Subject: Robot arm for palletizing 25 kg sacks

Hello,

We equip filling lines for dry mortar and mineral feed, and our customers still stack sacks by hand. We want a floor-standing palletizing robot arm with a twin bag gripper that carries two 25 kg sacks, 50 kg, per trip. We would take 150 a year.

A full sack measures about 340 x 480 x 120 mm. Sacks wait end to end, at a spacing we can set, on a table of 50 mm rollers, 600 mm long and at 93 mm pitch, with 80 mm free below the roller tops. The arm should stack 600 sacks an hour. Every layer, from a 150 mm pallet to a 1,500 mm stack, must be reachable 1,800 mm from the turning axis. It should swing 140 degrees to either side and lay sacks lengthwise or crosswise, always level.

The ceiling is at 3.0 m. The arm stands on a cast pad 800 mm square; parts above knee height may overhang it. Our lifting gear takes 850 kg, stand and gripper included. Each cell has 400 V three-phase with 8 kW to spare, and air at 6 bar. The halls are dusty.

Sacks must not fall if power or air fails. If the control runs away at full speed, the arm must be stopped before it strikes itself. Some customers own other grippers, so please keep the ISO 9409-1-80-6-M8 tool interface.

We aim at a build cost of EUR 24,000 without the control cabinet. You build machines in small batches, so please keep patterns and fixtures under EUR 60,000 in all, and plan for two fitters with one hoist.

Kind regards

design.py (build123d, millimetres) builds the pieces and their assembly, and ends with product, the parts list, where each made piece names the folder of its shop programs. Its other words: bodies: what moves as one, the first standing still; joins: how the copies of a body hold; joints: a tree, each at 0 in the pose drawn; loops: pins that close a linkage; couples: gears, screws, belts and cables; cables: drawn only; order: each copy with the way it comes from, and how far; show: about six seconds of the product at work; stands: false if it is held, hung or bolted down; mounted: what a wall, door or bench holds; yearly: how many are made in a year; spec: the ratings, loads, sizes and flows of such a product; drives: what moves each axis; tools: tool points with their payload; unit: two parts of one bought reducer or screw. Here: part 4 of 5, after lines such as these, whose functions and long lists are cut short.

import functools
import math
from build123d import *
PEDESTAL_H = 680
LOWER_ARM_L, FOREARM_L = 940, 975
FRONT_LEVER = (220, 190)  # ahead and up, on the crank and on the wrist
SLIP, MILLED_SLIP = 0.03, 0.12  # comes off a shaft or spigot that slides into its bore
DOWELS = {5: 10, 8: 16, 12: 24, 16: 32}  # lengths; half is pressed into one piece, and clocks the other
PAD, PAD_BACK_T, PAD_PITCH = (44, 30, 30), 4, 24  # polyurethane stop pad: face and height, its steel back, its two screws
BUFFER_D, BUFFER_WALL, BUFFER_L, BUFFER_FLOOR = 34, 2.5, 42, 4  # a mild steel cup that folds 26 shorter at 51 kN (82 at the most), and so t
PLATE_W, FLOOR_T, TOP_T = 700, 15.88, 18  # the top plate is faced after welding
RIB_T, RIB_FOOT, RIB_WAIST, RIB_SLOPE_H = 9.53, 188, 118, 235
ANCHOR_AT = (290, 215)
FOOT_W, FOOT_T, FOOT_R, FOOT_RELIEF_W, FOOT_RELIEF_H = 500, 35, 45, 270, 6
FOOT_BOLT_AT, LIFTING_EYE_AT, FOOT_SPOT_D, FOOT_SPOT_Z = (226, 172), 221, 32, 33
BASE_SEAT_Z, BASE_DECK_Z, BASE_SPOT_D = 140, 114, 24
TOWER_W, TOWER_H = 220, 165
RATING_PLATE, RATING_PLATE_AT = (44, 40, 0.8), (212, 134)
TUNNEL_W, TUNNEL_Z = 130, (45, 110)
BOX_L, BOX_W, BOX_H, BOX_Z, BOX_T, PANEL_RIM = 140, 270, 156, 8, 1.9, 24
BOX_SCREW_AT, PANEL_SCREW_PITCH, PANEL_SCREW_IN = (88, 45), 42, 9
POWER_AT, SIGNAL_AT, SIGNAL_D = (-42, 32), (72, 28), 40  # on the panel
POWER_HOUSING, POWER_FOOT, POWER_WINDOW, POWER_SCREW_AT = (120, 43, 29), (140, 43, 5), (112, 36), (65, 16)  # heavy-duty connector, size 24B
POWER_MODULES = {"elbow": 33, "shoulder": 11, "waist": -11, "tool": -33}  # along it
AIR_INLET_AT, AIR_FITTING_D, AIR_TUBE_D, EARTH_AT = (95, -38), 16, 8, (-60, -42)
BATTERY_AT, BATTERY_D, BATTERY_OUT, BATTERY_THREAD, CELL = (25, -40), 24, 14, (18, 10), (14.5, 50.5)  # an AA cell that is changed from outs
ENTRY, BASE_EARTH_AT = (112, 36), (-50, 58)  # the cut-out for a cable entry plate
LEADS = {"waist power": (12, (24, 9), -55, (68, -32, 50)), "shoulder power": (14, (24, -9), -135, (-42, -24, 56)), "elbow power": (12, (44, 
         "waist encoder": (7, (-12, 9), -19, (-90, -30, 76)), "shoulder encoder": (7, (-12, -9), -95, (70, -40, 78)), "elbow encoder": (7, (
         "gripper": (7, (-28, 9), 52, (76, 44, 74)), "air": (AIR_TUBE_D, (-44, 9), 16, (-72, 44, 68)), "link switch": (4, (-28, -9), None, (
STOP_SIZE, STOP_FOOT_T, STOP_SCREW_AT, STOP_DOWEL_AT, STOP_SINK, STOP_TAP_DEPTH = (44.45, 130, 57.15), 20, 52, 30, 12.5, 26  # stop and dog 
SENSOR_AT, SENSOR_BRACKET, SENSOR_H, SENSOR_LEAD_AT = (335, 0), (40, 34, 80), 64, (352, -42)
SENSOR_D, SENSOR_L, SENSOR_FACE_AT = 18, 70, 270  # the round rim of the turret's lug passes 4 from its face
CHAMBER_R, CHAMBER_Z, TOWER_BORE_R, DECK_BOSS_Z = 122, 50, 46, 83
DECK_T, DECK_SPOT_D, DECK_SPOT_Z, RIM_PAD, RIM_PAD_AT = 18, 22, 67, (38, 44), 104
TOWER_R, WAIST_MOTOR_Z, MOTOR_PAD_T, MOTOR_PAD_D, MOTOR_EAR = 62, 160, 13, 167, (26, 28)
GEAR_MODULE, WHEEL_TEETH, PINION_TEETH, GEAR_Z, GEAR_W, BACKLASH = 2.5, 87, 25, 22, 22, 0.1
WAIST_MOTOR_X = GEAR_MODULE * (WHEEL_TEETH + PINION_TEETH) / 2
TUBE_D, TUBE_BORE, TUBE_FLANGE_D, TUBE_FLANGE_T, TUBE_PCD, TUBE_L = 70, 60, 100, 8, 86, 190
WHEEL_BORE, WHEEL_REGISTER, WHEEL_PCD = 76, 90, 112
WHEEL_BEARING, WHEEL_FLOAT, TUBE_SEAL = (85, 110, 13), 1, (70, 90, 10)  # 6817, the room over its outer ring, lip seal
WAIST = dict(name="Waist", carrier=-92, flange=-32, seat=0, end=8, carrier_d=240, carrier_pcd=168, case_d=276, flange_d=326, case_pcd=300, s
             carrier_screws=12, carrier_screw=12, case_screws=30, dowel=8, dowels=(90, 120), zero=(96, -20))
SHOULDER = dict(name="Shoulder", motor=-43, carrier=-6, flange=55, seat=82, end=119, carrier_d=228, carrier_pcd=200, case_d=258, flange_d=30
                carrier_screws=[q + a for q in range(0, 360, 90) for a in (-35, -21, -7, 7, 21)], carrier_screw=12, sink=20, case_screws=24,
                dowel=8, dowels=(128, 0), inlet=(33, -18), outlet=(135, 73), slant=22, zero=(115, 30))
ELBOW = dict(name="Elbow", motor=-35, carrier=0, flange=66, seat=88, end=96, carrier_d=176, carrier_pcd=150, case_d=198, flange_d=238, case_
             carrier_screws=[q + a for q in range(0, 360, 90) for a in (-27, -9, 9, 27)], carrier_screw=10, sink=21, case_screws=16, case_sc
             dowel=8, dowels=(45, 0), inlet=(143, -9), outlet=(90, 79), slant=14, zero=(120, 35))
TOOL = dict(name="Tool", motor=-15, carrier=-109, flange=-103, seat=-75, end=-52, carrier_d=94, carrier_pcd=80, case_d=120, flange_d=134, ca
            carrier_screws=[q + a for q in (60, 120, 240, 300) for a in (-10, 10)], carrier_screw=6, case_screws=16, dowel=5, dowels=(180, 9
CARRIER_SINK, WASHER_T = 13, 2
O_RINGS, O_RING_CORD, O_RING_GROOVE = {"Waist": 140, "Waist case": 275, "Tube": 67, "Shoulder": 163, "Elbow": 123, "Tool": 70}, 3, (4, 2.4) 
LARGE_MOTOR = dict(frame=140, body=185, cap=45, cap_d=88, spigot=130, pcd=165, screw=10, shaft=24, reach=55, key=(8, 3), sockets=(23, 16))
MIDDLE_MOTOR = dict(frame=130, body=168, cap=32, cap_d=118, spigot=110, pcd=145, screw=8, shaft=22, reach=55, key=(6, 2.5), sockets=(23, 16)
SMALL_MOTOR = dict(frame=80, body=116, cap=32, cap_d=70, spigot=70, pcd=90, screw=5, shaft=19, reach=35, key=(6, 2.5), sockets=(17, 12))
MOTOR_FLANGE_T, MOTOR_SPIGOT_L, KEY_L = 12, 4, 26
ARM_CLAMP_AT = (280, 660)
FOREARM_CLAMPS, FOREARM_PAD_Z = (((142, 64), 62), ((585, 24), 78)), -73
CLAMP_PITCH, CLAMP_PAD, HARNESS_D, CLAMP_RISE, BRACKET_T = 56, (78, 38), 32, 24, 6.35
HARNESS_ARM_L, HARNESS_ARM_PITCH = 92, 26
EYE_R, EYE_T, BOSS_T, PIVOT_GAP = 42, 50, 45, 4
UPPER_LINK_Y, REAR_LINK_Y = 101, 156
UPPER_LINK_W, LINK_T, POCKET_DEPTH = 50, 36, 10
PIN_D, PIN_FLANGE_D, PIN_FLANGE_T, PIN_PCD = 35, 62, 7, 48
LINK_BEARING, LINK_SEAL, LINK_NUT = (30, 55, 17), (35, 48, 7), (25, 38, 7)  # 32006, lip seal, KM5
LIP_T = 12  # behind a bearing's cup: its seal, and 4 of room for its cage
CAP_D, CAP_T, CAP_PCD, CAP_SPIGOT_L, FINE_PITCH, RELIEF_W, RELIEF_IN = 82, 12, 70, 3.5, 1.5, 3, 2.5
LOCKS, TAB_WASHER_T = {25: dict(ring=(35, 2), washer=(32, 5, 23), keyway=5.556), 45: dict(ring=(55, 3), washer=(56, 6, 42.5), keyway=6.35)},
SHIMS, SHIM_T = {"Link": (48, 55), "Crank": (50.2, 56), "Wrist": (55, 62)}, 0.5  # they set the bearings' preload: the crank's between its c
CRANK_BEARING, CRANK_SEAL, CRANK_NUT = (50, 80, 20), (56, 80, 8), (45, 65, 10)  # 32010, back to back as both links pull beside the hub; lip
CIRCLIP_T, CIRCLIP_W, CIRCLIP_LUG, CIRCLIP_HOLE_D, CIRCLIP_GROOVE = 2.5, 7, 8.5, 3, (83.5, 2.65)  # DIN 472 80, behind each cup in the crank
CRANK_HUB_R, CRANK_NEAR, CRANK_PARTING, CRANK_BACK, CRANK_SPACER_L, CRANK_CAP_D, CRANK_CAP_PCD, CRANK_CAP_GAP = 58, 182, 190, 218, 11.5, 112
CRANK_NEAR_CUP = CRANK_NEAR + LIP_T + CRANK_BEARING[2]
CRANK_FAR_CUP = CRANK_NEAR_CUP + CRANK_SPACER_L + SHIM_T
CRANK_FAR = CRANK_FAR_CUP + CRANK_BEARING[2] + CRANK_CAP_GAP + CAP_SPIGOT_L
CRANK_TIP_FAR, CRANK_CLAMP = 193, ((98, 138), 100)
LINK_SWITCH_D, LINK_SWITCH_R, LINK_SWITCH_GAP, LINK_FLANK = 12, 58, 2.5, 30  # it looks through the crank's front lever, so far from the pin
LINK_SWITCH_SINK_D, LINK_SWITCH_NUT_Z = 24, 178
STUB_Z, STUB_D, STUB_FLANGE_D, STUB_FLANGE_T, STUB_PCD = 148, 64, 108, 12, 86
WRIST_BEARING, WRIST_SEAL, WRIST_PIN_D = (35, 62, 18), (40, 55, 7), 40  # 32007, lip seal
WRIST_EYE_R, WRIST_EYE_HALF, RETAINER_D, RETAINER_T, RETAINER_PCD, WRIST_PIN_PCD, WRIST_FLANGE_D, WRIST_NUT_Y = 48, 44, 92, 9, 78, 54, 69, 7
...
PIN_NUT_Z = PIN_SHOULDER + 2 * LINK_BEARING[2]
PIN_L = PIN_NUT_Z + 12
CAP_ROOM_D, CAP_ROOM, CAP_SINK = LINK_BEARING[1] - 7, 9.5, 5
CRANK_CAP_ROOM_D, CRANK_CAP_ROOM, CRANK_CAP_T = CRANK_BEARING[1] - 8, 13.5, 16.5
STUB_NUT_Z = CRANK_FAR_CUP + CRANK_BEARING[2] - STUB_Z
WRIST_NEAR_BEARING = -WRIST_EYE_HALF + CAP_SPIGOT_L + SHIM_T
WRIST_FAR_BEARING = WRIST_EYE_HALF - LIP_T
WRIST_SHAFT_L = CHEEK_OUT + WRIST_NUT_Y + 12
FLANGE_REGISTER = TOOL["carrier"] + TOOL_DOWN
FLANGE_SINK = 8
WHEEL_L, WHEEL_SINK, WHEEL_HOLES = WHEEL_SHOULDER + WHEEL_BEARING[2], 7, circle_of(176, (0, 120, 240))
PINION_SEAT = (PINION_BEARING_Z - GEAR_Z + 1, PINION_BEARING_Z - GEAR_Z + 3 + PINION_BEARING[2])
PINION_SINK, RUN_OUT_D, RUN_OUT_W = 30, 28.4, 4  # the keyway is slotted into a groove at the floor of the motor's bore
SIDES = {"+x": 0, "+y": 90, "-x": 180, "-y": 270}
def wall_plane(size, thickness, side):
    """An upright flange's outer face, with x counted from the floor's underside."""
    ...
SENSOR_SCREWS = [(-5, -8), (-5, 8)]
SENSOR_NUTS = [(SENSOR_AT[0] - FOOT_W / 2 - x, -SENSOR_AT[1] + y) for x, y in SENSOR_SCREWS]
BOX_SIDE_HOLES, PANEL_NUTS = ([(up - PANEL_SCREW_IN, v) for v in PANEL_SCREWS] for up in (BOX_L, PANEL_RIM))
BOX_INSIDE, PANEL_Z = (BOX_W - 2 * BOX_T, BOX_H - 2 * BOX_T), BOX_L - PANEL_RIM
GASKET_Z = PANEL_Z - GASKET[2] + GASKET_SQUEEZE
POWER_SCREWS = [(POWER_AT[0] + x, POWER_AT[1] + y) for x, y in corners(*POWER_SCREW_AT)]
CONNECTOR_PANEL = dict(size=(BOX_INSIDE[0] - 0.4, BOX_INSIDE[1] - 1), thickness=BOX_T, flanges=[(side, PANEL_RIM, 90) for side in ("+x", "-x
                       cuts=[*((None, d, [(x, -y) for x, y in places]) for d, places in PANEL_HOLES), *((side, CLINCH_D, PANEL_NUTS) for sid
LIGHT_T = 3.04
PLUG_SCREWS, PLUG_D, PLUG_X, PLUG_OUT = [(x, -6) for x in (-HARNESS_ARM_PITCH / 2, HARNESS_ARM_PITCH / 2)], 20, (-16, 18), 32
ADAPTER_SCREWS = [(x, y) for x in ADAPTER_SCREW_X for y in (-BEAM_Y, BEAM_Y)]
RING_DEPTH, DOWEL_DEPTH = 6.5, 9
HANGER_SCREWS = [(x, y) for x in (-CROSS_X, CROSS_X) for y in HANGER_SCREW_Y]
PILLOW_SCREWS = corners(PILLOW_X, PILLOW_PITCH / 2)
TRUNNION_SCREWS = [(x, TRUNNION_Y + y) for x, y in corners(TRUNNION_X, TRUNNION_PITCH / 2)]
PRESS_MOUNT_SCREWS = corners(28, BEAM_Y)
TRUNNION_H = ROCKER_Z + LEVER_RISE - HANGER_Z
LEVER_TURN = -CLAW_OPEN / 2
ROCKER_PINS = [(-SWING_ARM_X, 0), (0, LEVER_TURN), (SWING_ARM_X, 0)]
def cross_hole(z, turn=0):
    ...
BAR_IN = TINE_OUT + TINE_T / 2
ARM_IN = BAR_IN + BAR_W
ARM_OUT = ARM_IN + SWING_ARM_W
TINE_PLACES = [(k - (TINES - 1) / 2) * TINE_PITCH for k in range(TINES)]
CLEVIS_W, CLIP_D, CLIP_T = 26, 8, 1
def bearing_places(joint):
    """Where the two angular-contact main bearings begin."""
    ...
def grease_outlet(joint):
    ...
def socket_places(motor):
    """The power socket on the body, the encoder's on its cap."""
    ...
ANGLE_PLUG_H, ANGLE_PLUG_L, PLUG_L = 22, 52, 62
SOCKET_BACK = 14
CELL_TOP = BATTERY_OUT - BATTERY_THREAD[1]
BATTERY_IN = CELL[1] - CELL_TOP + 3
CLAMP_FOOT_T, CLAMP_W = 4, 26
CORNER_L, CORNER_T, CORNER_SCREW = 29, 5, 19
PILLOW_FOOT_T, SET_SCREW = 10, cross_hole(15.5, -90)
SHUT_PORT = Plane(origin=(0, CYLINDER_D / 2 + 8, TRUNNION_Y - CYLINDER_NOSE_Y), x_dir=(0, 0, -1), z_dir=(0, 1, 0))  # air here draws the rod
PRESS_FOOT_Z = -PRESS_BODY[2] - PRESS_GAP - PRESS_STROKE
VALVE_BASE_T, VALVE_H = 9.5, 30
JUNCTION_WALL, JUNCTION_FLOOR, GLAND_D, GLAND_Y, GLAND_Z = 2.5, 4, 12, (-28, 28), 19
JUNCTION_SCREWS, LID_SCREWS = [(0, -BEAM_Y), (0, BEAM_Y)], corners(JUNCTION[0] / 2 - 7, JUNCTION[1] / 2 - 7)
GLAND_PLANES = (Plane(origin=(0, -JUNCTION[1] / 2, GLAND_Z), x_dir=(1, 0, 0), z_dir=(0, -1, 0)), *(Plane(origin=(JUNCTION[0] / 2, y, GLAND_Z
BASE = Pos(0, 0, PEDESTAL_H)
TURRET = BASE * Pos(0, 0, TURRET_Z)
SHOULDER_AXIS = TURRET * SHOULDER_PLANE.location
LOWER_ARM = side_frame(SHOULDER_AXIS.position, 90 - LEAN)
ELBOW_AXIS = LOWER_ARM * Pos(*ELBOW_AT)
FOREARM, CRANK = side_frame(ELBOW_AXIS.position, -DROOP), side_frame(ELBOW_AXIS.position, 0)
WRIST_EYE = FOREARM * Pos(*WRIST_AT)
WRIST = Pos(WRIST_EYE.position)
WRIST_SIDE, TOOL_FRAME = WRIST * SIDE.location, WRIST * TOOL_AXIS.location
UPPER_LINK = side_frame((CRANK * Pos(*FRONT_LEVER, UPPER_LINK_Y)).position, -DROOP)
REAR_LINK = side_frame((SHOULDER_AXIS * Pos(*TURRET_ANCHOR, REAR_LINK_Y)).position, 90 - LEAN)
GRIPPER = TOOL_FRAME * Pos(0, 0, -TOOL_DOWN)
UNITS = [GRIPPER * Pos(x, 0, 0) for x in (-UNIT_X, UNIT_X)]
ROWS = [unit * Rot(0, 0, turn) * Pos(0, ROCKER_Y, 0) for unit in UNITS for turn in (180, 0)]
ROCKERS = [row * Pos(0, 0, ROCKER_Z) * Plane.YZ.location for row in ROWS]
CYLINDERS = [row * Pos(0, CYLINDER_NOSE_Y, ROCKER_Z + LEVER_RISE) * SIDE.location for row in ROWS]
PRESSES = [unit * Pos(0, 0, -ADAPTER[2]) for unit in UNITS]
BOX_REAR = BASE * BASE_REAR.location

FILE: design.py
PANEL = BOX_REAR * Pos(0, 0, PANEL_Z + BOX_T) * Rot(0, 180, 0)
JUNCTION_BOX = GRIPPER * Pos(JUNCTION_AT, 0, -ADAPTER[2])
UP, DOWN, NEAR, FAR, AHEAD, BEHIND = [0, 0, 1], [0, 0, -1], [0, -1, 0], [0, 1, 0], [-1, 0, 0], [1, 0, 0]


def spot(frame, x=0, y=0, z=0):
    return [round(v, 3) for v in (frame * Pos(x, y, z)).position]


def heading(frame, x=0, y=0, z=1):
    return [round(v, 6) + 0 for v in ((frame * Pos(x, y, z)).position - frame.position).normalized()]


def on(frame, at=(0, 0), z=0, way=1):
    """A place in a frame, with its z along or against the frame's."""
    return frame * Pos(*at, z) * Rot(0 if way > 0 else 180, 0, 0)


# ================================================================ the copies, in the order in which they go together
PLACES, BODIES, JOINS, SCREWS = {}, {"pedestal": []}, [], {}


def copies(piece, body, *places):
    first = len(PLACES.setdefault(piece, []))
    PLACES[piece] += places
    names = [f"{piece}-{first + k + 1}" for k in range(len(places))]
    BODIES.setdefault(body, []).extend(names)
    return names


def put(names, way=None, travel=0, **joins):
    """One step; joins such as press="Base-1" hold each of its copies."""
    JOINS.extend([name, other, kind] for kind, others in joins.items() for other in ([others] if isinstance(others, str) else others) for name in names)
    return {"put": names, **({"from": way, "travel": travel} if way else {})}


def fit(piece, body, place, travel, way=1, **joins):
    """One copy that comes in along its own z."""
    return put(copies(piece, body, place), heading(place, z=way), travel, **joins)


def screws(size, length, body, frame, places, z, way, locked=True, strong=False):
    """Cap screws whose heads bear on height z of a frame and look along `way`. Thread lock also seals the tapped holes that go through; it is kept off plastics."""
    name = f"Screw M{size}x{length}" + " class 12.9" * strong + " with thread lock" * locked
    SCREWS[name] = (size, length)
    return put(copies(name, body, *(on(frame, at, z, way) for at in places)), heading(frame, z=way), length + size + 25)


def group(name, way, travel, *steps):
    return [{"group": name, "steps": list(steps)}, {"put": ["@" + name], "from": way, "travel": travel}]


def roller_bearing(name, cone_body, cup_body, place, way, travel):
    return put(copies(f"{name} cone", cone_body, place) + copies(f"{name} cup", cup_body, place), way, travel)


def ball_bearing(name, shaft_body, place, shaft, travel):
    """Pressed onto its shaft; the outer ring slides into the turret."""
    JOINS.append([f"{name} inner ring-1", shaft, "press"])
    return put(copies(f"{name} inner ring", shaft_body, place) + copies(f"{name} outer ring", "turret", place), UP, travel)


def reducer(name, joint, frame, case_body, carrier_body, input_body, input_frame):
    bearings = [frame * Pos(0, 0, z) for z in bearing_places(joint)]
    return (copies(f"{name} reducer case", case_body, frame) + copies(f"{name} reducer carrier", carrier_body, frame)
            + copies(f"{name} main bearing", case_body, *bearings) + copies(f"{name} input gear", input_body, input_frame))


def o_ring(name, frame, z, way, body, travel=20):
    """It is laid into its groove from `way`, where the face that it seals comes to lie at height z."""
    return fit(f"{name} O-ring", body, frame * Pos(0, 0, z - way * (O_RING_GROOVE[1] - O_RING_CORD / 2)), travel, way)


def flush_plug(mouth, frame, body):
    return fit("Flush plug", body, frame * mouth.location * Pos(0, 0, -1), 20)


def dowels(d, body, frame, places, into):
    """Pressed halfway into the face that the frame lies on."""
    return put(copies(f"Dowel {d}", body, *(on(frame, at, -DOWELS[d] / 2) for at in places)), heading(frame), DOWELS[d], press=into)


def diamond_pin(d, body, frame, places, z, way, into):
    """Pressed halfway into a face at height z that looks along `way`, with its reliefs in line with the frame's axis."""
    (x, y), = places
    return fit(f"Diamond pin {d}", body, on(frame, (x, y), z - way * DOWELS[d] / 2, way) * Rot(0, 0, way * math.degrees(math.atan2(y, x))), DOWELS[d], press=into)


def stop_pad(frame, body):
    return [fit("Stop pad", body, frame, 20), screws(5, 16, body, frame, PAD_SCREWS, PAD_BACK_T, 1)]


def crush_buffer(frame, body):
    return [fit("Crush buffer", body, frame, 20), screws(6, 12, body, frame, CENTRE, BUFFER_FLOOR, 1)]


def stop_fixing(piece, body, frame, into):
    return [dowels(16, body, frame, STOP_DOWELS, into), fit(piece, body, frame, 30), screws(12, 30, body, frame, STOP_SCREWS, STOP_FOOT_T - STOP_SINK, 1, strong=True)]


def locked_nut(nut, body, frame):
    """Support ring, tab washer and nut on a pin; the frame lies on what they clamp, with x toward the keyway."""
    d, ring = nut[0], LOCKS[nut[0]]["ring"][1]
    return [fit(f"{name} M{d}", body, on(frame, z=z), 25) for name, z in (("Support ring", 0), ("Tab washer", ring), ("Lock nut", ring + TAB_WASHER_T))]


def motor_copies(kind, frame, body, rotor_body, turn=0):
    return [name for part in ("motor", "brake", "encoder") for name in copies(f"{kind} {part}", body, frame)] + copies(f"{kind} rotor", rotor_body, frame * Rot(0, 0, turn))


def plug_frames(motor, frame, turn):
    return [frame * Pos(motor["frame"] / 2 + 2, 0, z) * Plane.YZ.location * Rot(0, 0, turn) for z in socket_places(motor)]


def fasten_motor(motor, frame, body, plugs):
    length = {10: 30, 8: 25, 5: 20}[motor["screw"]]
    kinds = ["Straight plug", "Straight encoder plug"] if motor is SMALL_MOTOR else ["Power plug", "Encoder plug"]
    return [screws(motor["screw"], length, body, frame, motor_screws(motor), -MOTOR_FLANGE_T, -1), *(fit(kind, body, place, 16) for kind, place in zip(kinds, plugs))]


def link_pin(frame, body):
    """The frame lies on the face under the pin's flange, z toward the link."""
    return [fit("Link pin", body, frame, PIN_L + 10, -1), screws(6, 16, body, frame, circle_of(PIN_PCD, 4), -PIN_FLANGE_T, -1)]


def link_seal(frame, body, link):
    return fit("Link seal", body, frame * Pos(0, 0, PIN_SHOULDER - LIP_T + 0.5), 60, press=link)


def link_bearings(frame, cap_frame, pin_body, link_body):
    out = heading(frame)
    return [roller_bearing("Link bearing", pin_body, link_body, on(frame, z=PIN_SHOULDER), out, 60), roller_bearing("Link bearing", pin_body, link_body, on(frame, z=PIN_NUT_Z, way=-1), out, 45),
            *locked_nut(LINK_NUT, pin_body, on(frame, z=PIN_NUT_Z)), fit("Link shim", link_body, on(cap_frame, z=CAP_SPIGOT_L), 20, -1), fit("Pivot cap", link_body, cap_frame, 20, -1),
            screws(5, 16, link_body, cap_frame, circle_of(CAP_PCD, 4), CAP_SINK - CAP_T, -1)]


def clamped(frame, body):
    """A plate and a harness clamp on a cast pad."""
    return [fit("Harness plate", body, frame, 20), fit("Harness clamp", body, frame * Pos(0, 0, BRACKET_T), 20), screws(6, 20, body, frame, clamp_screws((0, 0), 0), BRACKET_T + CLAMP_FOOT_T, 1)]


def arm_clamp(frame):
    return frame * Pos(HARNESS_ARM_L, 0, BRACKET_T) * Rot(0, 0, 90)


def clamped_on_arm(frame, body):
    return [fit("Harness arm", body, frame, 20), screws(6, 16, body, frame, clamp_screws((0, 0), 0, HARNESS_ARM_PITCH), BRACKET_T, 1),
            fit("Harness clamp", body, arm_clamp(frame), 20), screws(6, 10, body, arm_clamp(frame), clamp_screws((0, 0), 0), CLAMP_FOOT_T, 1)]


def bulkhead(name, d, wall, place, body, travel=60, nut_travel=24):
    return [fit(name, body, place, travel), fit(f"Bulkhead nut M{d}", body, on(place, z=-wall, way=-1), nut_travel)]


def pedestal_steps():
    body, floor, column = "pedestal", "Floor plate-1", "Column-1"
    ribs = [Rot(0, 0, 45 + 90 * k) * Pos(COLUMN_CORNER, RIB_T / 2, FLOOR_T) * Rot(90, 0, 0) for k in range(4)]
    steps = [put(copies("Floor plate", body, Pos())), fit("Column", body, Pos(0, 0, FLOOR_T), 30, weld=floor)]  # MIG fillet welds; their beads are not drawn
    steps += [put(copies("Rib", body, *ribs), UP, 700, weld=[floor, column])]
    steps += [fit("Top plate", body, Pos(0, 0, PEDESTAL_H - TOP_T), 30, weld=[column, *steps[-1]["put"]])]
    for at in ANCHORS:
        way_in = [[0, 0, 50], [math.copysign(150, v) * (abs(v) == max(ANCHOR_AT)) for v in at] + [0]]
        steps += [{**put(copies(name, body, Pos(*at, z))), "path": way_in} for name, z in (("Anchor stud", 0), ("Washer M16", FLOOR_T), ("Anchor nut", FLOOR_T + 3))]
    steps += [dowels(12, body, BASE, FOOT_DOWELS[:1], "Top plate-1"), diamond_pin(12, body, BASE, FOOT_DOWELS[1:], 0, 1, "Top plate-1")]
    steps += group("base", UP, 30, *base_steps(), *waist_steps())
    steps += [put(copies("Washer M16", body, *(on(BASE, at, FOOT_SPOT_Z) for at in FOOT_BOLTS)), UP, 20), screws(16, 55, body, BASE, FOOT_BOLTS, FOOT_SPOT_Z + 3, 1)]
    return steps + [put(copies("Lifting eye", body, *(on(BASE, at, FOOT_SPOT_Z) * Rot(0, 0, -45) for at in LIFTING_EYES)), UP, 30)]


def base_steps():
    body, stop, tube_frame = "pedestal", BASE * STOP_PLANE.location, on(BASE, z=TUBE_Z)
    side = on_draft((RATING_PLATE_AT[0], leant(RATING_PLATE_AT[1] - FOOT_RELIEF_H) - TOWER_W / 2 - 3, RATING_PLATE_AT[1]), NEAR, UP)
    steps = [put(copies("Base", body, BASE)), fit("Tube grommet", body, on(BASE, z=BASE_DECK_Z, way=-1), 130, press="Base-1"), flush_plug(DRAIN_MOUTH, BASE, body),
             fit("Rating plate", body, BASE * side.location, 10, glue="Base-1"), diamond_pin(WAIST["dowel"], body, BASE, carrier_dowel(WAIST), BASE_SEAT_Z, 1, "Base-1")]
    steps += stop_fixing("Waist stop", body, stop, "Base-1") + [step for face in BUFFER_FACES for step in crush_buffer(stop * face.location, body)]
    return steps + [o_ring("Tube", tube_frame, 0, 1, body, 110), fit("Cable tube", body, tube_frame, 110), screws(5, 20, body, tube_frame, circle_of(TUBE_PCD, 4), TUBE_FLANGE_T, 1)]


POWER_SOCKET, SIGNAL_SOCKET, AIR_INLET, BATTERY_HOLDER = (on(PANEL, at, way=-1) for at in (POWER_AT, SIGNAL_AT, AIR_INLET_AT, BATTERY_AT))
SENSOR_FOOT = BASE * Pos(*SENSOR_AT, BOX_Z + BOX_H) * Rot(0, 0, 180)
SENSOR = SENSOR_FOOT * Pos(SENSOR_BRACKET[0] / 2, 0, SENSOR_H) * Plane.YZ.location
SENSOR_FACE = on(SENSOR, z=SENSOR_AT[0] - SENSOR_BRACKET[0] / 2 - SENSOR_FACE_AT)


def clinch_nuts(sheet, wall, places):
    """Pressed in from the inside of a wall."""
    return put(copies("Clinch nut", "pedestal", *(on(wall, at, BOX_T) for at in places)), heading(wall), 6, press=sheet)

def box_steps():
    body, walls = "pedestal", {side: BOX_REAR * wall_plane((BOX_W, BOX_H), BOX_T, side).location for side in SIDES}
    earth, sheet = on(PANEL, EARTH_AT), on(PANEL, z=BOX_T, way=-1)
    panel = [put(copies("Connector panel", body, sheet)), *(clinch_nuts("Connector panel-1", sheet * wall_plane(CONNECTOR_PANEL["size"], BOX_T, side).location, PANEL_NUTS) for side in ("+x", "-x")),
             fit("Earth stud", body, earth, 24, -1, press="Connector panel-1"), *(fit(name, body, on(earth, z=BOX_T + 6.8 * k + z), 20) for k in (0, 1) for name, z in (("Washer M6", 0), ("Nut M6", 1.6))),
             clinch_nuts("Connector panel-1", PANEL, POWER_SCREWS), fit("Power socket", body, POWER_SOCKET, 30), screws(4, 12, body, PANEL, POWER_SCREWS, -POWER_FOOT[2], -1),
             *bulkhead("Signal socket", SIGNAL_D, BOX_T, SIGNAL_SOCKET, body), *bulkhead("Air fitting", AIR_FITTING_D, BOX_T, AIR_INLET, body), *bulkhead("Battery holder", BATTERY_D, BOX_T, BATTERY_HOLDER, body, nut_travel=60)]
    box = [put(copies("Connector box", body, BOX_REAR)), clinch_nuts("Connector box-1", walls["+y"], SENSOR_NUTS),
           *(fit("Box side", body, walls[side], 20, -1, weld="Connector box-1") for side in ("+x", "-x")),  # TIG seams, ground flush
           fit("Box frame", body, on(BOX_REAR, z=GASKET_Z - BOX_T), 40, weld=["Connector box-1", "Box side-1", "Box side-2"]),
           fit("Panel gasket", body, on(BOX_REAR, z=GASKET_Z), 40, glue="Box frame-1"), fit("Cable entry plate", body, on(BOX_REAR, TUNNEL_AT, BOX_T), 12),
           put(copies("Sensor bracket", body, SENSOR_FOOT), UP, 20), screws(4, 8, body, SENSOR_FOOT, SENSOR_SCREWS, LIGHT_T, 1), put(copies("Waist limit switch", body, SENSOR_FACE), AHEAD, 40),
           fit("Bulkhead nut M18", body, SENSOR, 55), fit("Bulkhead nut M18", body, on(SENSOR, z=-LIGHT_T, way=-1), 35), fit("Grommet", body, on(BASE, SENSOR_LEAD_AT, BOX_Z + BOX_H), 10)]
    return [*group("connector box", BEHIND, 60, *box), screws(6, 12, body, BOX_REAR, corners(*BOX_SCREW_AT), BOX_T, 1),
            fit("Washer M6", body, on(BOX_REAR, BASE_EARTH_AT, BOX_T), 20), screws(6, 12, body, BOX_REAR, [BASE_EARTH_AT], BOX_T + 1.6, 1),
            *group("panel", BEHIND, 60, *panel), *(screws(4, 8, body, walls[side], BOX_SIDE_HOLES, 0, -1) for side in ("+x", "-x")),
            fit("Encoder battery", body, on(BATTERY_HOLDER, z=CELL_TOP - CELL[1]), 75), fit("Battery cap", body, on(BATTERY_HOLDER, z=BATTERY_OUT), 25)]


TURRET_CLAMP = TURRET * TURRET_CLAMP_FACE.location
WAIST_MOTOR = on(TURRET, (WAIST_MOTOR_X, 0), WAIST_MOTOR_Z) * Rot(0, 0, -45) * Rot(180, 0, 0)
SHOULDER_MOTOR = on(SHOULDER_AXIS, z=SHOULDER["motor"]) * Rot(0, 0, 180)
ELBOW_MOTOR = on(FOREARM, z=ELBOW["motor"])
TOOL_MOTOR = on(TOOL_FRAME, z=TOOL["motor"]) * Rot(0, 0, WRIST_MOTOR_TURN) * Rot(180, 0, 0)
WAIST_PLUGS, SHOULDER_PLUGS = plug_frames(MIDDLE_MOTOR, WAIST_MOTOR, 0), plug_frames(LARGE_MOTOR, SHOULDER_MOTOR, 40)
ELBOW_PLUGS, TOOL_PLUGS = plug_frames(MIDDLE_MOTOR, ELBOW_MOTOR, 0), plug_frames(SMALL_MOTOR, TOOL_MOTOR, 0)


def waist_steps():
    """Reducer and turret are joined on the bench, set into the base, and screwed to it from below."""
    gear, dog = on(TURRET, z=GEAR_Z), on(TURRET * DOG_PLANE.location, way=-1)
    drive = [put(reducer("Waist", WAIST, TURRET, "turret", "pedestal", "centre gear", TURRET)), o_ring("Waist case", TURRET, WAIST["seat"], 1, "turret", 40),
             fit("Centre gear", "centre gear", gear, 90), screws(6, 30, "centre gear", gear, circle_of(WHEEL_PCD, 6), GEAR_W - WHEEL_SINK, 1),
             ball_bearing("Centre bearing", "centre gear", on(TURRET, z=CHAMBER_Z), "Centre gear-1", 60)]
    drive += group("turret", UP, 120, put(copies("Turret", "turret", TURRET)), fit("Tube seal", "turret", on(TURRET, z=TUBE_SEAL_Z + TUBE_SEAL[2], way=-1), 90, press="Turret-1"),
                   diamond_pin(WAIST["dowel"], "turret", TURRET, case_dowel(WAIST), 0, -1, "Turret-1"), *stop_fixing("Waist dog", "turret", dog, "Turret-1"))
    drive += [screws(12, 90, "turret", TURRET, DECK_SCREWS, DECK_SPOT_Z, 1, strong=True), screws(12, 50, "turret", TURRET, UNDER_SCREWS, WAIST["flange"], -1, strong=True),
              o_ring("Waist", TURRET, WAIST["carrier"], -1, "pedestal")]
    steps = group("waist", UP, 200, *drive) + [screws(12, 45, "pedestal", BASE, BASE_SCREWS, BASE_DECK_Z + 1, -1, strong=True)]
    steps += [fit("Tube grommet", "pedestal", on(BASE, z=TUBE_Z + TUBE_L), 20, press="Cable tube-1")]
    steps += [put(copies("Grease plug", "turret", *(on(TURRET, at, DECK_SPOT_Z) for at in GREASE_PLUGS)), UP, 20), flush_plug(SHOULDER_INLET, TURRET, "turret")]
    steps += [fit("Harness clamp", "turret", TURRET_CLAMP, 20), screws(6, 12, "turret", TURRET_CLAMP, clamp_screws((0, 0), 0), CLAMP_FOOT_T, 1)]
    pinion = on(TURRET, (WAIST_MOTOR_X, 0), GEAR_Z - 1)
    steps += group("waist motor", UP, 160, put(motor_copies("Main", WAIST_MOTOR, "turret", "waist rotor", -45)),
                   *group("pinion", DOWN, 45, put(copies("Waist pinion", "waist rotor", pinion)), ball_bearing("Pinion bearing", "waist rotor", on(pinion, z=PINION_SEAT[0]), "Waist pinion-1", 90)),
                   screws(8, 70, "waist rotor", pinion, [(0, 0)], PINION_SINK, -1))
    return steps + fasten_motor(MIDDLE_MOTOR, WAIST_MOTOR, "turret", WAIST_PLUGS) + crush_buffer(TURRET * SHOULDER_BUFFER_FACE.location, "turret")


ARM_CLAMPS = [on(LOWER_ARM, (x, 0), z) * Rot(0, 0, 90) for x, z in zip(ARM_CLAMP_AT, ARM_CLAMP_Z)]
FORE_CLAMPS = [on(FOREARM, at, FOREARM_PAD_Z) * Rot(0, 0, turn) * Rot(180, 0, 0) for at, turn in FOREARM_CLAMPS]
CRANK_ARM = on(CRANK, CRANK_CLAMP[0], CRANK_PAD_Z) * Rot(0, 0, CRANK_CLAMP[1])
WRIST_ARM = WRIST * Pos(WRIST_CLAMP_AT[0], -WRIST_PAD_Y, WRIST_CLAMP_AT[1]) * Rot(90, 0, 0)
PLUG_FOOT = WRIST * Pos(PLUG_PAD_AT[0], -WRIST_PAD_Y, PLUG_PAD_AT[1] - PLUG_SCREWS[0][1]) * Rot(90, 0, 0)
WRIST_OUTLETS = [PLUG_FOOT * Pos(x, PLUG_BRACKET[1] / 2, PLUG_OUT) * Rot(-90, 0, 0) for x in PLUG_X]


def seal_seat(frame, joint, way):
    """Behind the motor's spigot, with the lip toward the reducer's grease."""
    return on(frame, z=joint["motor"] + way * (MOTOR_SPIGOT_L + 1 + 5), way=way)


def arm_steps():
    body, stub = "lower arm", on(ELBOW_AXIS, z=STUB_Z)
    arm = [put(copies("Lower arm", body, LOWER_ARM)), fit("Crank stub", body, stub, 190, -1), screws(8, 30, body, stub, circle_of(STUB_PCD, 8), -STUB_FLANGE_T, -1)]
    for name, joint, frame, carrier_body, carrier_frame, rotor_body, motor in (("Shoulder", SHOULDER, LOWER_ARM, "turret", SHOULDER_AXIS, "shoulder rotor", SHOULDER_MOTOR), ("Elbow", ELBOW, ELBOW_AXIS, "forearm", FOREARM, "elbow rotor", ELBOW_MOTOR)):
        parts = reducer(name, joint, frame, body, carrier_body, rotor_body, on(motor, z=-joint["motor"]))
        PLACES[f"{name} reducer carrier"][0] = carrier_frame
        arm += [diamond_pin(joint["dowel"], body, frame, case_dowel(joint), joint["seat"], -1, "Lower arm-1"), put(parts, NEAR, 30), flush_plug(grease_outlet(joint), frame, body),
                screws(10, joint["case_screw_l"], body, frame, circle_of(joint["case_pcd"], joint["case_screws"]), joint["seat"] - joint["grip"], -1, strong=True), o_ring(name, carrier_frame, joint["carrier"], -1, carrier_body)]
    arm += stop_pad(LOWER_ARM * ARM_PAD_FACE.location, body) + [step for frame in ARM_CLAMPS for step in clamped(frame, body)]
    steps = [diamond_pin(SHOULDER["dowel"], "turret", SHOULDER_AXIS, carrier_dowel(SHOULDER), SHOULDER["carrier"], 1, "Turret-1"), *group("lower arm", FAR, 140, *arm)]
    steps += [screws(12, 45, "turret", SHOULDER_AXIS, circle_of(SHOULDER["carrier_pcd"], SHOULDER["carrier_screws"]), SHOULDER["motor"] + CARRIER_SINK, -1, strong=True)]
    steps += [fit("Input seal", "turret", seal_seat(SHOULDER_AXIS, SHOULDER, 1), 30, -1, press="Turret-1")]
    steps += [put(motor_copies("Shoulder", SHOULDER_MOTOR, "turret", "shoulder rotor"), NEAR, 70), *fasten_motor(LARGE_MOTOR, SHOULDER_MOTOR, "turret", SHOULDER_PLUGS)]
    body, retainer = "forearm", on(WRIST_EYE, z=-WRIST_EYE_HALF)
    fore = [put(copies("Forearm", body, FOREARM)), fit("Wrist seal", body, on(WRIST_EYE, z=WRIST_EYE_HALF - 0.5, way=-1), 100, press="Forearm-1"),
            roller_bearing("Wrist bearing", "wrist", body, on(WRIST_EYE, z=WRIST_FAR_BEARING, way=-1), NEAR, 100), fit("Wrist spacer", "wrist", on(WRIST_EYE, z=WRIST_NEAR_BEARING + WRIST_BEARING[2]), 80, -1),
            roller_bearing("Wrist bearing", "wrist", body, on(WRIST_EYE, z=WRIST_NEAR_BEARING), NEAR, 40), fit("Wrist shim", body, on(retainer, z=CAP_SPIGOT_L), 20, -1), fit("Wrist retainer", body, retainer, 20, -1),
            screws(5, 12, body, retainer, circle_of(RETAINER_PCD, 4), CAP_SINK - RETAINER_T, -1), fit("Wrist seal", body, on(retainer, z=1 - RETAINER_T), 20, -1, press="Wrist retainer-1")]
    fore += [diamond_pin(ELBOW["dowel"], body, FOREARM, carrier_dowel(ELBOW), ELBOW["carrier"], 1, "Forearm-1"), *(step for face in FOREARM_PAD_FACES for step in stop_pad(FOREARM * face.location, body))]
    steps += group("forearm", NEAR, 110, *fore, flush_plug(ELBOW_INLET, FOREARM, body), *(step for frame in FORE_CLAMPS for step in clamped(frame, body)))
    places, seat = circle_of(ELBOW["carrier_pcd"], ELBOW["carrier_screws"]), ELBOW["motor"] + CARRIER_SINK
    steps += [put(copies("Hardened washer M10", body, *(on(FOREARM, at, seat, -1) for at in places)), NEAR, 70), screws(10, 45, body, FOREARM, places, seat - WASHER_T, -1, strong=True)]
    steps += [fit("Input seal", body, seal_seat(FOREARM, ELBOW, 1), 60, -1, press="Forearm-1")]
    return steps + [put(motor_copies("Main", ELBOW_MOTOR, body, "elbow rotor"), NEAR, 110), *fasten_motor(MIDDLE_MOTOR, ELBOW_MOTOR, body, ELBOW_PLUGS)]


ANCHOR_PIN = on(SHOULDER_AXIS, TURRET_ANCHOR, ANCHOR_Y)
FRONT_PIN, REAR_PIN = (on(CRANK, at, face, -1) for at, face in CRANK_PINS)
LINK_SWITCH = on(CRANK, LINK_SWITCH_AT, UPPER_LINK_Y + LINK_T / 2 + LINK_SWITCH_GAP, -1)
WRIST_PIN = on(WRIST_SIDE, FRONT_LEVER, WRIST_PIN_FACE, -1)


def wrist_steps():
    body, shaft, lid = "wrist", on(WRIST_SIDE, z=-CHEEK_OUT), on(WRIST_SIDE, z=CHEEK_OUT, way=-1)
    wrist = [put(copies("Wrist housing", body, WRIST)), flush_plug(TOOL_INLET, WRIST, body), diamond_pin(TOOL["dowel"], body, TOOL_FRAME, case_dowel(TOOL), TOOL["seat"], -1, "Wrist housing-1"),
             *group("tool reducer", DOWN, 70, put(reducer("Tool", TOOL, TOOL_FRAME, body, "gripper", "tool rotor", TOOL_FRAME * Rot(0, 0, WRIST_MOTOR_TURN))), o_ring("Tool", TOOL_FRAME, TOOL["end"] + 1, 1, body, 40)),
             screws(5, 25, body, TOOL_FRAME, circle_of(TOOL["case_pcd"], TOOL["case_screws"]), TOOL["flange"] + 14, -1, strong=True), flush_plug(grease_outlet(TOOL), TOOL_FRAME, body),
             *group("tool flange", DOWN, 20, put(copies("Tool flange", "gripper", GRIPPER)), diamond_pin(TOOL["dowel"], "gripper", GRIPPER, carrier_dowel(TOOL), FLANGE_REGISTER, 1, "Tool flange-1")),
             screws(6, 20, "gripper", GRIPPER, circle_of(TOOL["carrier_pcd"], TOOL["carrier_screws"]), FLANGE_SINK, -1, strong=True),
             fit("Tool seal", body, seal_seat(TOOL_FRAME, TOOL, -1), 30, -1, press="Wrist housing-1"),
             put(motor_copies("Tool", TOOL_MOTOR, body, "tool rotor"), UP, 200), *fasten_motor(SMALL_MOTOR, TOOL_MOTOR, body, TOOL_PLUGS), *link_pin(WRIST_PIN, body)]
    steps = group("wrist", AHEAD, 130, *wrist)
    steps += [fit("Wrist shaft", body, shaft, WRIST_SHAFT_L + 10, -1), screws(6, 16, body, shaft, circle_of(WRIST_PIN_PCD, 4), -PIN_FLANGE_T, -1), fit("Wrist sleeve", body, on(WRIST_SIDE, z=WRIST_FAR_BEARING), 60),
              *locked_nut(LINK_NUT, body, on(WRIST_SIDE, z=WRIST_NUT_Y)), fit("Pivot cap", body, lid, 20, -1), screws(5, 16, body, lid, circle_of(CAP_PCD, 4), CAP_SINK - CAP_T, -1)]
    steps += [*clamped_on_arm(WRIST_ARM, body), fit("Plug bracket", body, PLUG_FOOT, 20), screws(6, 12, body, PLUG_FOOT, PLUG_SCREWS, LIGHT_T, 1)]
    return steps + bulkhead("Gripper socket", PLUG_D, LIGHT_T, WRIST_OUTLETS[0], body) + bulkhead("Air fitting", AIR_FITTING_D, LIGHT_T, WRIST_OUTLETS[1], body)


def link_steps():
    rear_caps = [on(REAR_LINK, (x, 0), way * EYE_T / 2, -way) for x, way in zip((0, LOWER_ARM_L), REAR_LINK_CAPS)]
    upper_caps = [on(UPPER_LINK, (x, 0), -EYE_T / 2) for x in (0, FOREARM_L)]
    steps = link_pin(ANCHOR_PIN, "turret")
    steps += group("rear link", FAR, 70, put(copies("Rear link", "rear link", REAR_LINK)), *(link_seal(pin, "rear link", "Rear link-1") for pin in (ANCHOR_PIN, REAR_PIN)))
    steps += link_bearings(ANCHOR_PIN, rear_caps[0], "turret", "rear link")
    near, far, lid = on(CRANK, z=CRANK_NEAR_CUP, way=-1), on(CRANK, z=CRANK_FAR_CUP), on(CRANK, z=CRANK_FAR, way=-1)
    steps += group("crank", FAR, 140, put(copies("Crank", "crank", CRANK)), *(fit("Crank circlip", "crank", on(cup, z=-CIRCLIP_T), 45, snap="Crank-1") for cup in (near, far)),
                   roller_bearing("Crank bearing", "lower arm", "crank", near, NEAR, 45), fit("Crank seal", "crank", on(CRANK, z=CRANK_NEAR), 20, -1, press="Crank-1"), *link_pin(FRONT_PIN, "crank"))
    steps += [fit("Crank spacer", "lower arm", on(CRANK, z=CRANK_NEAR_CUP), 60), fit("Crank shim", "lower arm", on(far, z=-SHIM_T), 45),
              roller_bearing("Crank bearing", "lower arm", "crank", far, FAR, 45), *locked_nut(CRANK_NUT, "lower arm", on(ELBOW_AXIS, z=STUB_Z + STUB_NUT_Z)),
              fit("Crank cap", "crank", lid, 25, -1), screws(5, 20, "crank", lid, circle_of(CRANK_CAP_PCD, 6), CAP_SINK - CRANK_CAP_T, -1), *clamped_on_arm(CRANK_ARM, "crank")]
    steps += [fit("Link limit switch", "crank", LINK_SWITCH, 90, -1), fit("Switch nut", "crank", on(CRANK, LINK_SWITCH_AT, LINK_SWITCH_NUT_Z), 30)]
    steps += link_pin(REAR_PIN, "crank") + link_bearings(REAR_PIN, rear_caps[1], "crank", "rear link")
    steps += group("upper link", NEAR, 70, put(copies("Upper link", "upper link", UPPER_LINK)), *(link_seal(pin, "upper link", "Upper link-1") for pin in (FRONT_PIN, WRIST_PIN)))
    return steps + link_bearings(FRONT_PIN, upper_caps[0], "crank", "upper link") + link_bearings(WRIST_PIN, upper_caps[1], "wrist", "upper link")


def slot_nuts(frame, places, z, way, turn, travel):
    """Nuts slid into the slots under a face at height z that looks along `way`; turn: 0 for slots along x, 90 along y."""
    nuts = [on(frame, at, z - way * SLOT_LIP, way) * Rot(0, 0, turn) for at in places]
    return put(copies("Slot nut", "gripper", *nuts), heading(frame, cos(turn), sin(turn), 0), travel)


def claw_steps(n):
    row, rocker, body, claw = ROWS[n], ROCKERS[n], "gripper", f"claw {n + 1}"
    swung, along, cylinder = rocker * Rot(0, 0, CLAW_OPEN), heading(rocker), CYLINDERS[n]
    back, under = [-v for v in along], HANGER_Z - PLATE_T
    steps = [slot_nuts(row, HANGER_SCREWS, HANGER_Z, -1, 90, 160), fit("Hanger plate", body, on(row, z=under), 20, -1), screws(6, 16, body, row, HANGER_SCREWS, under, -1)]
    blocks = [row * Pos(way * (TRUNNION_X + TRUNNION_BLOCK[1] / 2), TRUNNION_Y, HANGER_Z) * Rot(0, 0, 90 + 90 * way) * Plane.YZ.location for way in (-1, 1)]
    steps += group(f"cylinder {n + 1}", heading(row, 0, 1, 0), 180, put(copies("Claw cylinder", f"cylinder {n + 1}", cylinder) + copies("Claw cylinder rod", f"rod {n + 1}", cylinder)),
                   fit("Pilot check valve", f"cylinder {n + 1}", cylinder * SHUT_PORT.location, 14),
                   *(step for k, place in enumerate(blocks) for step in group(
                       f"trunnion {2 * n + k + 1}", heading(place, z=-1), 25, put(copies("Trunnion block", body, place)),
                       fit("Trunnion bush", body, on(place, (0, TRUNNION_H), TRUNNION_BLOCK[1] - TRUNNION_BUSH[2]), 20, press=f"Trunnion block-{2 * n + k + 1}"))))
    steps += [screws(6, 20, body, row, TRUNNION_SCREWS, under, -1)]
    lever = swung * Rot(0, 0, LEVER_TURN)
    parts = [put(copies("Rocker shaft", claw, swung)), fit("Claw lever", claw, on(lever, z=-LEVER_T / 2), 200),
             fit("Lever bush", claw, on(lever, (0, LEVER_L), -LEVER_BUSH[2] / 2), 20, press=f"Claw lever-{n + 1}")]
    shaft = parts[0]["put"][0]
    pin = lambda z, turn: fit("Cross pin", claw, swung * cross_hole(z, turn).location * Pos(0, 0, -ROCKER_HUB_R), 50, -1, press=shaft)
    parts += [pin(*ROCKER_PINS[1])]
    for way in (-1, 1):
        place = rocker * Pos(0, 0, way * PILLOW_X) * Rot(0, 90 - 90 * way, 0)
        parts += [put(copies("Pillow block", body, place) + copies("Pillow block insert", claw, place), heading(place), 70)]
        parts += [fit("Set screw", claw, place * SET_SCREW.location * Pos(0, 0, (ROCKER_D - SLIP) / 2 + 6), 12)]
        parts += [put(copies("Swing arm", claw, on(swung, z=way * SWING_ARM_X - SWING_ARM_T / 2)), along if way > 0 else back, 30), pin(way * SWING_ARM_X, 0)]
    across = swung * cross_hole(0).location
    parts += [put(copies("Tine bar", claw, *(swung * Pos(BAR_IN + BAR_W / 2, -down, 0) for down in BAR_DOWN)), heading(swung, -1, 0, 0), 4),
              screws(6, 30, claw, across, [(z, down) for z in (-SWING_ARM_X, SWING_ARM_X) for down in BAR_DOWN], ARM_OUT, 1),
              put(copies("Tine", claw, *(on(swung, z=z) for z in TINE_PLACES)), heading(swung, -1, 0, 0), 20), screws(5, 25, claw, across, [(z, down) for z in TINE_PLACES for down in BAR_DOWN], ARM_IN, 1)]
    steps += group(claw, DOWN, 130, *parts)
    steps += [screws(8, 30, body, row, PILLOW_SCREWS, HANGER_Z, 1), put(copies("Nut M8", body, *(on(row, at, under - PILLOW_FOOT_T, -1) for at in PILLOW_SCREWS)), DOWN, 12)]
    pivot = on(lever, (0, LEVER_L), -CLEVIS_W / 2)
    steps += [fit("Clevis pin", f"rod {n + 1}", pivot, 35, -1)]
    return steps + [put(copies("Clip", f"rod {n + 1}", on(pivot, z=CLEVIS_W + 0.2) * Rot(0, 0, -90)), heading(pivot, 0, 1, 0), 14, snap=steps[-1]["put"])]


VALVES = [on(unit, VALVE_AT, CROSS_Z + CROSS_H / 2) for unit in UNITS]
VALVE_SCREWS = clamp_screws((0, 0), 90, VALVE_PITCH + 4)
FAR_BEAM = GRIPPER * Pos(0, BEAM_Y + BEAM_W / 2, BEAM_Z) * Rot(-90, 0, 0)
LOOP_CLAMP, BEAM_CLAMPS = on(GRIPPER, (LOOP_CLAMP_X, -BEAM_Y), -ADAPTER[2]), [on(FAR_BEAM, (x, 0)) * Rot(0, 0, -90) for x in BEAM_CLAMP_X]

def gripper_steps():
    body, top, low = "gripper", -ADAPTER[2], CROSS_Z + CROSS_H / 2
    beams = [GRIPPER * Pos(0, y, BEAM_Z) for y in (-BEAM_Y, BEAM_Y)]
    crosses = [unit * Pos(x, 0, CROSS_Z) * Rot(0, 0, 90) for unit in UNITS for x in (-CROSS_X, CROSS_X)]
    steps = [put(copies("Adapter plate", body, on(GRIPPER, z=top))), put(copies("Beam rail", body, *beams), DOWN, 20), slot_nuts(GRIPPER, ADAPTER_SCREWS, top, 1, 0, 620), screws(6, 20, body, GRIPPER, ADAPTER_SCREWS, 0, 1)]
    steps += [slot_nuts(LOOP_CLAMP * Rot(0, 0, 180), CENTRE, 0, 1, 0, 320), put(copies("Cross rail", body, *crosses), DOWN, 20)]
    for way in (-1, 1):
        feet = [unit * Pos(x, way * (BEAM_Y + BEAM_W / 2), low) * Rot(0, 0, 90 - 90 * way) for unit in UNITS for x in (-CROSS_X, CROSS_X)]
        xs = [way * (u + x) for u in (-UNIT_X, UNIT_X) for x in (-CROSS_X, CROSS_X)]
        level = GRIPPER * Rot(0, 0, 90 - 90 * way) * Pos(0, BEAM_Y + BEAM_W / 2, low)
        wall, flat, upright = level * Pos(0, 0, BEAM_W / 2) * Rot(-90, 0, 0), [(x, CORNER_SCREW) for x in xs], [(x, 0) for x in xs]
        steps += [slot_nuts(level, flat, 0, 1, 90, 200), slot_nuts(wall, upright + [(x, 0) for x in BEAM_CLAMP_X if way > 0], 0, 1, 0, 860), put(copies("Corner bracket", body, *feet), UP, 40),
                  screws(6, 12, body, wall, upright, CORNER_T, 1), screws(6, 12, body, level, flat, CORNER_T, 1)]
    steps += [step for place in (LOOP_CLAMP, *BEAM_CLAMPS) for step in (fit("Line clamp", body, place, 20), screws(6, 20, body, place, CENTRE, LINE_CLAMP[2], 1, locked=False))]
    for n, press in enumerate(PRESSES):
        slide, pan = f"press {n + 1}", on(press, z=PRESS_FOOT_Z - PRESS_FOOT - PRESS_PLATE_T)
        steps += [slot_nuts(press * Rot(0, 0, 180 - 180 * n), PRESS_MOUNT_SCREWS, 0, 1, 0, 250), fit("Press mount", body, press, 20), screws(6, 16, body, press, PRESS_MOUNT_SCREWS, PLATE_T, 1),
                  put(copies("Press cylinder", body, press) + copies("Press cylinder slide", slide, press), DOWN, 100), screws(6, 20, body, press, corners(*PRESS_SCREW_AT), PLATE_T, 1)]
        steps += claw_steps(2 * n) + claw_steps(2 * n + 1)
        steps += [fit("Press plate", slide, pan, 60, -1), put(copies("Button screw with thread lock", slide, *(on(pan, at, way=-1) for at in corners(*PRESS_SCREW_AT))), DOWN, 40)]
        steps += [slot_nuts(VALVES[n] * Rot(0, 0, 180), VALVE_SCREWS, 0, 1, 90, 160), fit("Valve block", body, VALVES[n], 30), screws(6, 16, body, VALVES[n], VALVE_SCREWS, VALVE_BASE_T, 1),
                  fit("Pressure switch", body, on(VALVES[n], PRESSURE_SWITCH_AT, VALVE_BASE_T), 30)]
    lid = on(JUNCTION_BOX, z=JUNCTION[2])
    steps += [slot_nuts(JUNCTION_BOX * Rot(0, 0, 180), JUNCTION_SCREWS, 0, 1, 0, 120), fit("Junction box", body, JUNCTION_BOX, 20),
              put(copies("Sealing washer", body, *(on(JUNCTION_BOX, at, JUNCTION_FLOOR) for at in JUNCTION_SCREWS)), UP, 40), screws(6, 12, body, JUNCTION_BOX, JUNCTION_SCREWS, JUNCTION_FLOOR + 1, 1, locked=False),
              *(step for plane in GLAND_PLANES for step in bulkhead("Cable gland", GLAND_D, JUNCTION_WALL, JUNCTION_BOX * plane.location, body, 12)), fit("Gripper board", body, on(JUNCTION_BOX, z=BOARD_Z), 40),
              screws(3, 8, body, JUNCTION_BOX, corners(*BOARD_SCREW_AT), BOARD_Z + BOARD[2], 1, locked=False), fit("Junction box lid", body, lid, 20), screws(4, 16, body, lid, LID_SCREWS, JUNCTION_LID - 4, 1, locked=False)]
    for name, rails, length, first in (("Beam end cap", beams, BEAM_L, "Beam rail"), ("Cross end cap", crosses, CROSS_L, "Cross rail")):
        steps += [fit(name, body, place * Rot(0, 0, turn) * Pos(length / 2, 0, 0) * Plane.YZ.location, 14, press=f"{first}-{k + 1}") for k, place in enumerate(rails) for turn in (0, 180)]
    steps += [fit("Centring ring", body, on(GRIPPER, z=-RING_DEPTH), 20), fit("Flange dowel", body, on(GRIPPER, (FLANGE_PCD / 2, 0), -DOWEL_DEPTH), 30, press="Adapter plate-1")]
    return group("gripper", DOWN, 30, *steps) + [screws(8, 25, body, GRIPPER, circle_of(FLANGE_PCD, FLANGE_TAPS), top, -1)]


ORDER = pedestal_steps() + arm_steps() + wrist_steps() + link_steps() + box_steps() + gripper_steps()


# ================================================================ harness and air lines
PANEL_INSIDE = BOX_T + SOCKET_BACK
ORANGE, GREEN, RED, SILVER, EARTH, SHEATH = "#d9692b plastic", "#2f3a33 plastic", "#f0442e plastic", "#d9d9dc plastic", "#b8c21e plastic", "black rubber"


def through(body, frame, *rows):
    """Points (x, y, z, and the way on) in a frame."""
    return [[body, spot(frame, *row[:3]), heading(frame, *row[3:])] for row in rows]


def in_clamp(body, frame, way, lift=BRACKET_T):
    return through(body, frame, *((0, way * y, lift + CLAMP_RISE, 0, way, 0) for y in (-CLAMP_W / 2, CLAMP_W / 2)))


def cable(d, finish, *stretches):
    return {"d": d, "finish": finish, "through": [point for stretch in stretches for point in stretch]}


def into_plug(body, plug):
    return through(body, plug, (0, 0, PLUG_L, 0, 0, -1) if body == "wrist" else (ANGLE_PLUG_L, 0, ANGLE_PLUG_H, -1, 0, 0))


def service_loop(start, end, middle, r):
    """From the panel to the box's back: a quarter bend, round `middle`, and a quarter bend, all of radius r. It lets the wired panel come 140 out."""
    (start, end, centre), depth = (Vector(*at[:2]) for at in (start, end, middle)), middle[2]
    way = math.copysign(1, (centre - start).cross(end - centre).Z)
    first, last = (math.degrees(math.atan2(run.Y, run.X) - side * way * math.asin(r / run.length)) for run, side in ((centre - start, 1), (end - centre, -1)))
    sweep = way * (way * (last - first) % 360)
    onward = lambda a: Vector(cos(a), sin(a))
    rows = [(start + onward(first) * r * (1 - cos(a)), depth + r * (1 - sin(a)), onward(first) * sin(a), -cos(a)) for a in range(0, 91, 30)]
    rows += [(centre + onward(a - 90 * way) * r, depth, onward(a), 0) for a in (first + sweep * k / 9 for k in range(10))]
    rows += [(end - onward(last) * r * (1 - sin(a)), depth - r * (1 - cos(a)), onward(last) * cos(a), -sin(a)) for a in range(0, 91, 30)]
    return through("pedestal", BOX_REAR, *((at.X, at.Y, z, on_way.X, on_way.Y, dz) for at, z, on_way, dz in rows))


def from_base(lead, socket, finish, *stretches):
    """From a socket round a service loop, through the entry plate and the base's tunnel and up the cable tube, each lead at its own place; then on."""
    d, (across, up), turn, middle = LEADS[lead]
    (x, y), level, share = circle_of(TUBE_BORE - 22, [turn])[0] if turn else (0, 0), sum(TUNNEL_Z) / 2 + up, 0.7 * (socket is SIGNAL_SOCKET)
    back = socket * Pos(share * y, share * x, -PANEL_INSIDE)
    return cable(d, finish, through("pedestal", back, (0, 0, 0, 0, 0, -1)), service_loop(tuple((BOX_REAR.inverse() * back).position), (across, TUNNEL_AT[1] + up), middle, 3.1 * d),
                 through("pedestal", BASE, *((FOOT_W / 2 + at, across, level, -1, 0, 0) for at in (BOX_T + 8, -4)), (x + 66, y, BASE_DECK_Z - 70 + up, -1, 0, 0), (x, y, BASE_DECK_Z - 4, 0, 0, 1)),
                 through("turret", TURRET, (x, y, DECK_BOSS_Z + 8, 0, 0, 1)), *stretches)


# The silver sleeve holds the leads of elbow, wrist and gripper: up the far side of the lower arm, over the elbow and down the forearm.
SLEEVE_TO_CRANK = [*through("turret", TURRET_CLAMP, (0, -32, CLAMP_RISE, 0, 1, 0)), *in_clamp("turret", TURRET_CLAMP, 1, 0), *through("turret", TURRET, (-40, 235, 182, -0.3, 1, 0.15)), *through("lower arm", LOWER_ARM, (70, 40, 360, 1, -0.35, 0)),
                   *in_clamp("lower arm", ARM_CLAMPS[0], -1), *in_clamp("lower arm", ARM_CLAMPS[1], -1), *through("crank", CRANK, (116, -30, 278, 0.25, 1, 0.2), (146, 110, 282, 0, 1, -0.1))]
SLEEVE_TO_ELBOW = [*SLEEVE_TO_CRANK, *in_clamp("crank", arm_clamp(CRANK_ARM), -1, 0), *through("crank", CRANK, (-45, 335, 185, -0.8, 0.45, -0.7), (-105, 315, 20, 0.2, -0.6, -1)),
                   *through("forearm", FOREARM, (-50, 165, -85, 1, -0.2, -0.25))]
SLEEVE_TO_WRIST = [*in_clamp("forearm", FORE_CLAMPS[0], 1), *through("forearm", FOREARM, (320, -24, -104, 1, 0, 0)), *in_clamp("forearm", FORE_CLAMPS[1], 1),
                   *through("forearm", FOREARM, (735, -84, -120, 1, -0.65, -0.1)), *through("wrist", WRIST, (110, -132, 6, -1, 0, -0.15)), *in_clamp("wrist", arm_clamp(WRIST_ARM), 1, 0)]
SLEEVE_END = through("wrist", WRIST, (-58, -132, 3, -1, 0, 0.1))
MODULES = {axis: on(POWER_SOCKET, (x, 0)) for axis, x in POWER_MODULES.items()}
CABLES = [cable(HARNESS_D, SILVER, SLEEVE_TO_ELBOW, SLEEVE_TO_WRIST, SLEEVE_END)]
for k, (kind, finish, sockets) in enumerate((("power", ORANGE, MODULES), ("encoder", GREEN, dict.fromkeys(MODULES, SIGNAL_SOCKET)))):  # the power leads hold the brakes' pairs and the motors' earth
    CABLES += [
        from_base(f"waist {kind}", sockets["waist"], finish, through("turret", TURRET, (32 + 6 * k, -62, 205 + 25 * k, 0.25, -0.6, 1), (105, -135, 298 + 38 * k, 1, -0.1, 0.25)), into_plug("turret", WAIST_PLUGS[k])),
        from_base(f"shoulder {kind}", sockets["shoulder"], finish, through("turret", TURRET, (-52 + 14 * k, -70 - 10 * k, 160 - 6 * k, -0.55, -0.8, 0.3)), into_plug("turret", SHOULDER_PLUGS[k])),
        from_base(f"elbow {kind}", sockets["elbow"], finish, SLEEVE_TO_ELBOW, through("forearm", FOREARM, (50, 128, -140 - 30 * k, 1, -0.6, -0.7)), into_plug("forearm", ELBOW_PLUGS[k])),
        from_base(f"tool {kind}", sockets["tool"], (ORANGE, SHEATH)[k], SLEEVE_TO_ELBOW, SLEEVE_TO_WRIST, through("wrist", WRIST, (-52, -122, 40 + 45 * k, -0.1, 0.3, 1)), into_plug("wrist", TOOL_PLUGS[k]))]
for lead, socket, outlet, top in (("gripper", SIGNAL_SOCKET, WRIST_OUTLETS[0], 20), ("air", AIR_INLET, WRIST_OUTLETS[1], 16)):
    CABLES += [from_base(lead, socket, SHEATH, SLEEVE_TO_ELBOW, SLEEVE_TO_WRIST, SLEEVE_END, through("wrist", outlet, (36, 0, top + 30, -1, 0, 0.2), (0, 0, top, 0, 0, -1)))]
CABLES += [from_base("link switch", SIGNAL_SOCKET, SHEATH, SLEEVE_TO_CRANK, through("crank", LINK_SWITCH, (0, 0, -SENSOR_L - 30, 0, 0, 1), (0, 0, -SENSOR_L, 0, 0, 1)))]
CABLES += [  # the earth wires' ring lugs lie under the washers and are not drawn
    cable(4, EARTH, through("pedestal", POWER_SOCKET, (-48, 10, -PANEL_INSIDE, 0, 0, -1)), through("pedestal", PANEL, (-92, 2, 34, 0, -1, 0), (-88, -30, 18, 0.4, -1, -1), (EARTH_AT[0] - 6, EARTH_AT[1], BOX_T + 2.5, 1, 0, -0.2))),
    cable(4, EARTH, through("pedestal", PANEL, (EARTH_AT[0] + 6, EARTH_AT[1], BOX_T + 7.6, 1, 0, 0.2), (-28, -48, 30, 0, -0.4, 1), (-60, -66, 70, -1, 0, 0.6), (-122, -20, 96, 0, 1, 0), (-70, 62, 98, 1, 0, 0)),
          through("pedestal", BOX_REAR, (BASE_EARTH_AT[0] + 6, BASE_EARTH_AT[1], BOX_T + 3, -1, 0, -0.2))),
    cable(4, SHEATH, through("pedestal", PANEL, (*BATTERY_AT, BATTERY_IN, 0, 0, 1), (38, -22, BATTERY_IN + 14, 0.5, 1, 0)), through("pedestal", SIGNAL_SOCKET, (-12, 8, -PANEL_INSIDE, 0, 0, 1))),
    cable(5, SHEATH, through("pedestal", SENSOR_FACE, (0, 0, -SENSOR_L, 0, 0, -1)), through("pedestal", BASE, (368, -25, 212, 0, -1, -0.8), (*SENSOR_LEAD_AT, BOX_Z + BOX_H + 4, 0, 0, -1), (*SENSOR_LEAD_AT, BOX_Z + BOX_H - 6, 0, 0, -1)),
          through("pedestal", PANEL, (38, 58, 44, 0, 0, 1), (14, 56, 76, -1, 0, 0.3), (-18, 38, 86, 0, -1, 0), (20, 18, 86, 1, 0, 0), (58, 34, 62, 0.5, 0.3, -1)), through("pedestal", SIGNAL_SOCKET, (-8, -12, -PANEL_INSIDE, 0, 0, 1)))]


def in_line_clamp(frame, side, way):
    return through("gripper", frame, *((side * LINE_PITCH / 2, way * y, LINE_CLAMP[2] / 2, 0, way, 0) for y in (-LINE_CLAMP[1] / 2, LINE_CLAMP[1] / 2)))


def from_board(gland):
    """From a terminal block of the gripper board out through a gland."""
    return through("gripper", JUNCTION_BOX * GLAND_PLANES[gland].location, (TERMINAL_ASIDE[gland], BOARD_Z + BOARD[2] + 5 - GLAND_Z, TERMINAL_IN[gland], -0.06 * TERMINAL_ASIDE[gland], 0, 1), (0, 0, -8, 0, 0, 1), (0, 0, 18, 0, 0, 1))


def turned_round(points):
    return [[body, at, [-v + 0 for v in way]] for body, at, way in points[::-1]]


TERMINAL_IN = (TERMINAL_AT[1] - JUNCTION[1] / 2, *2 * [TERMINAL_AT[0] - JUNCTION[0] / 2])
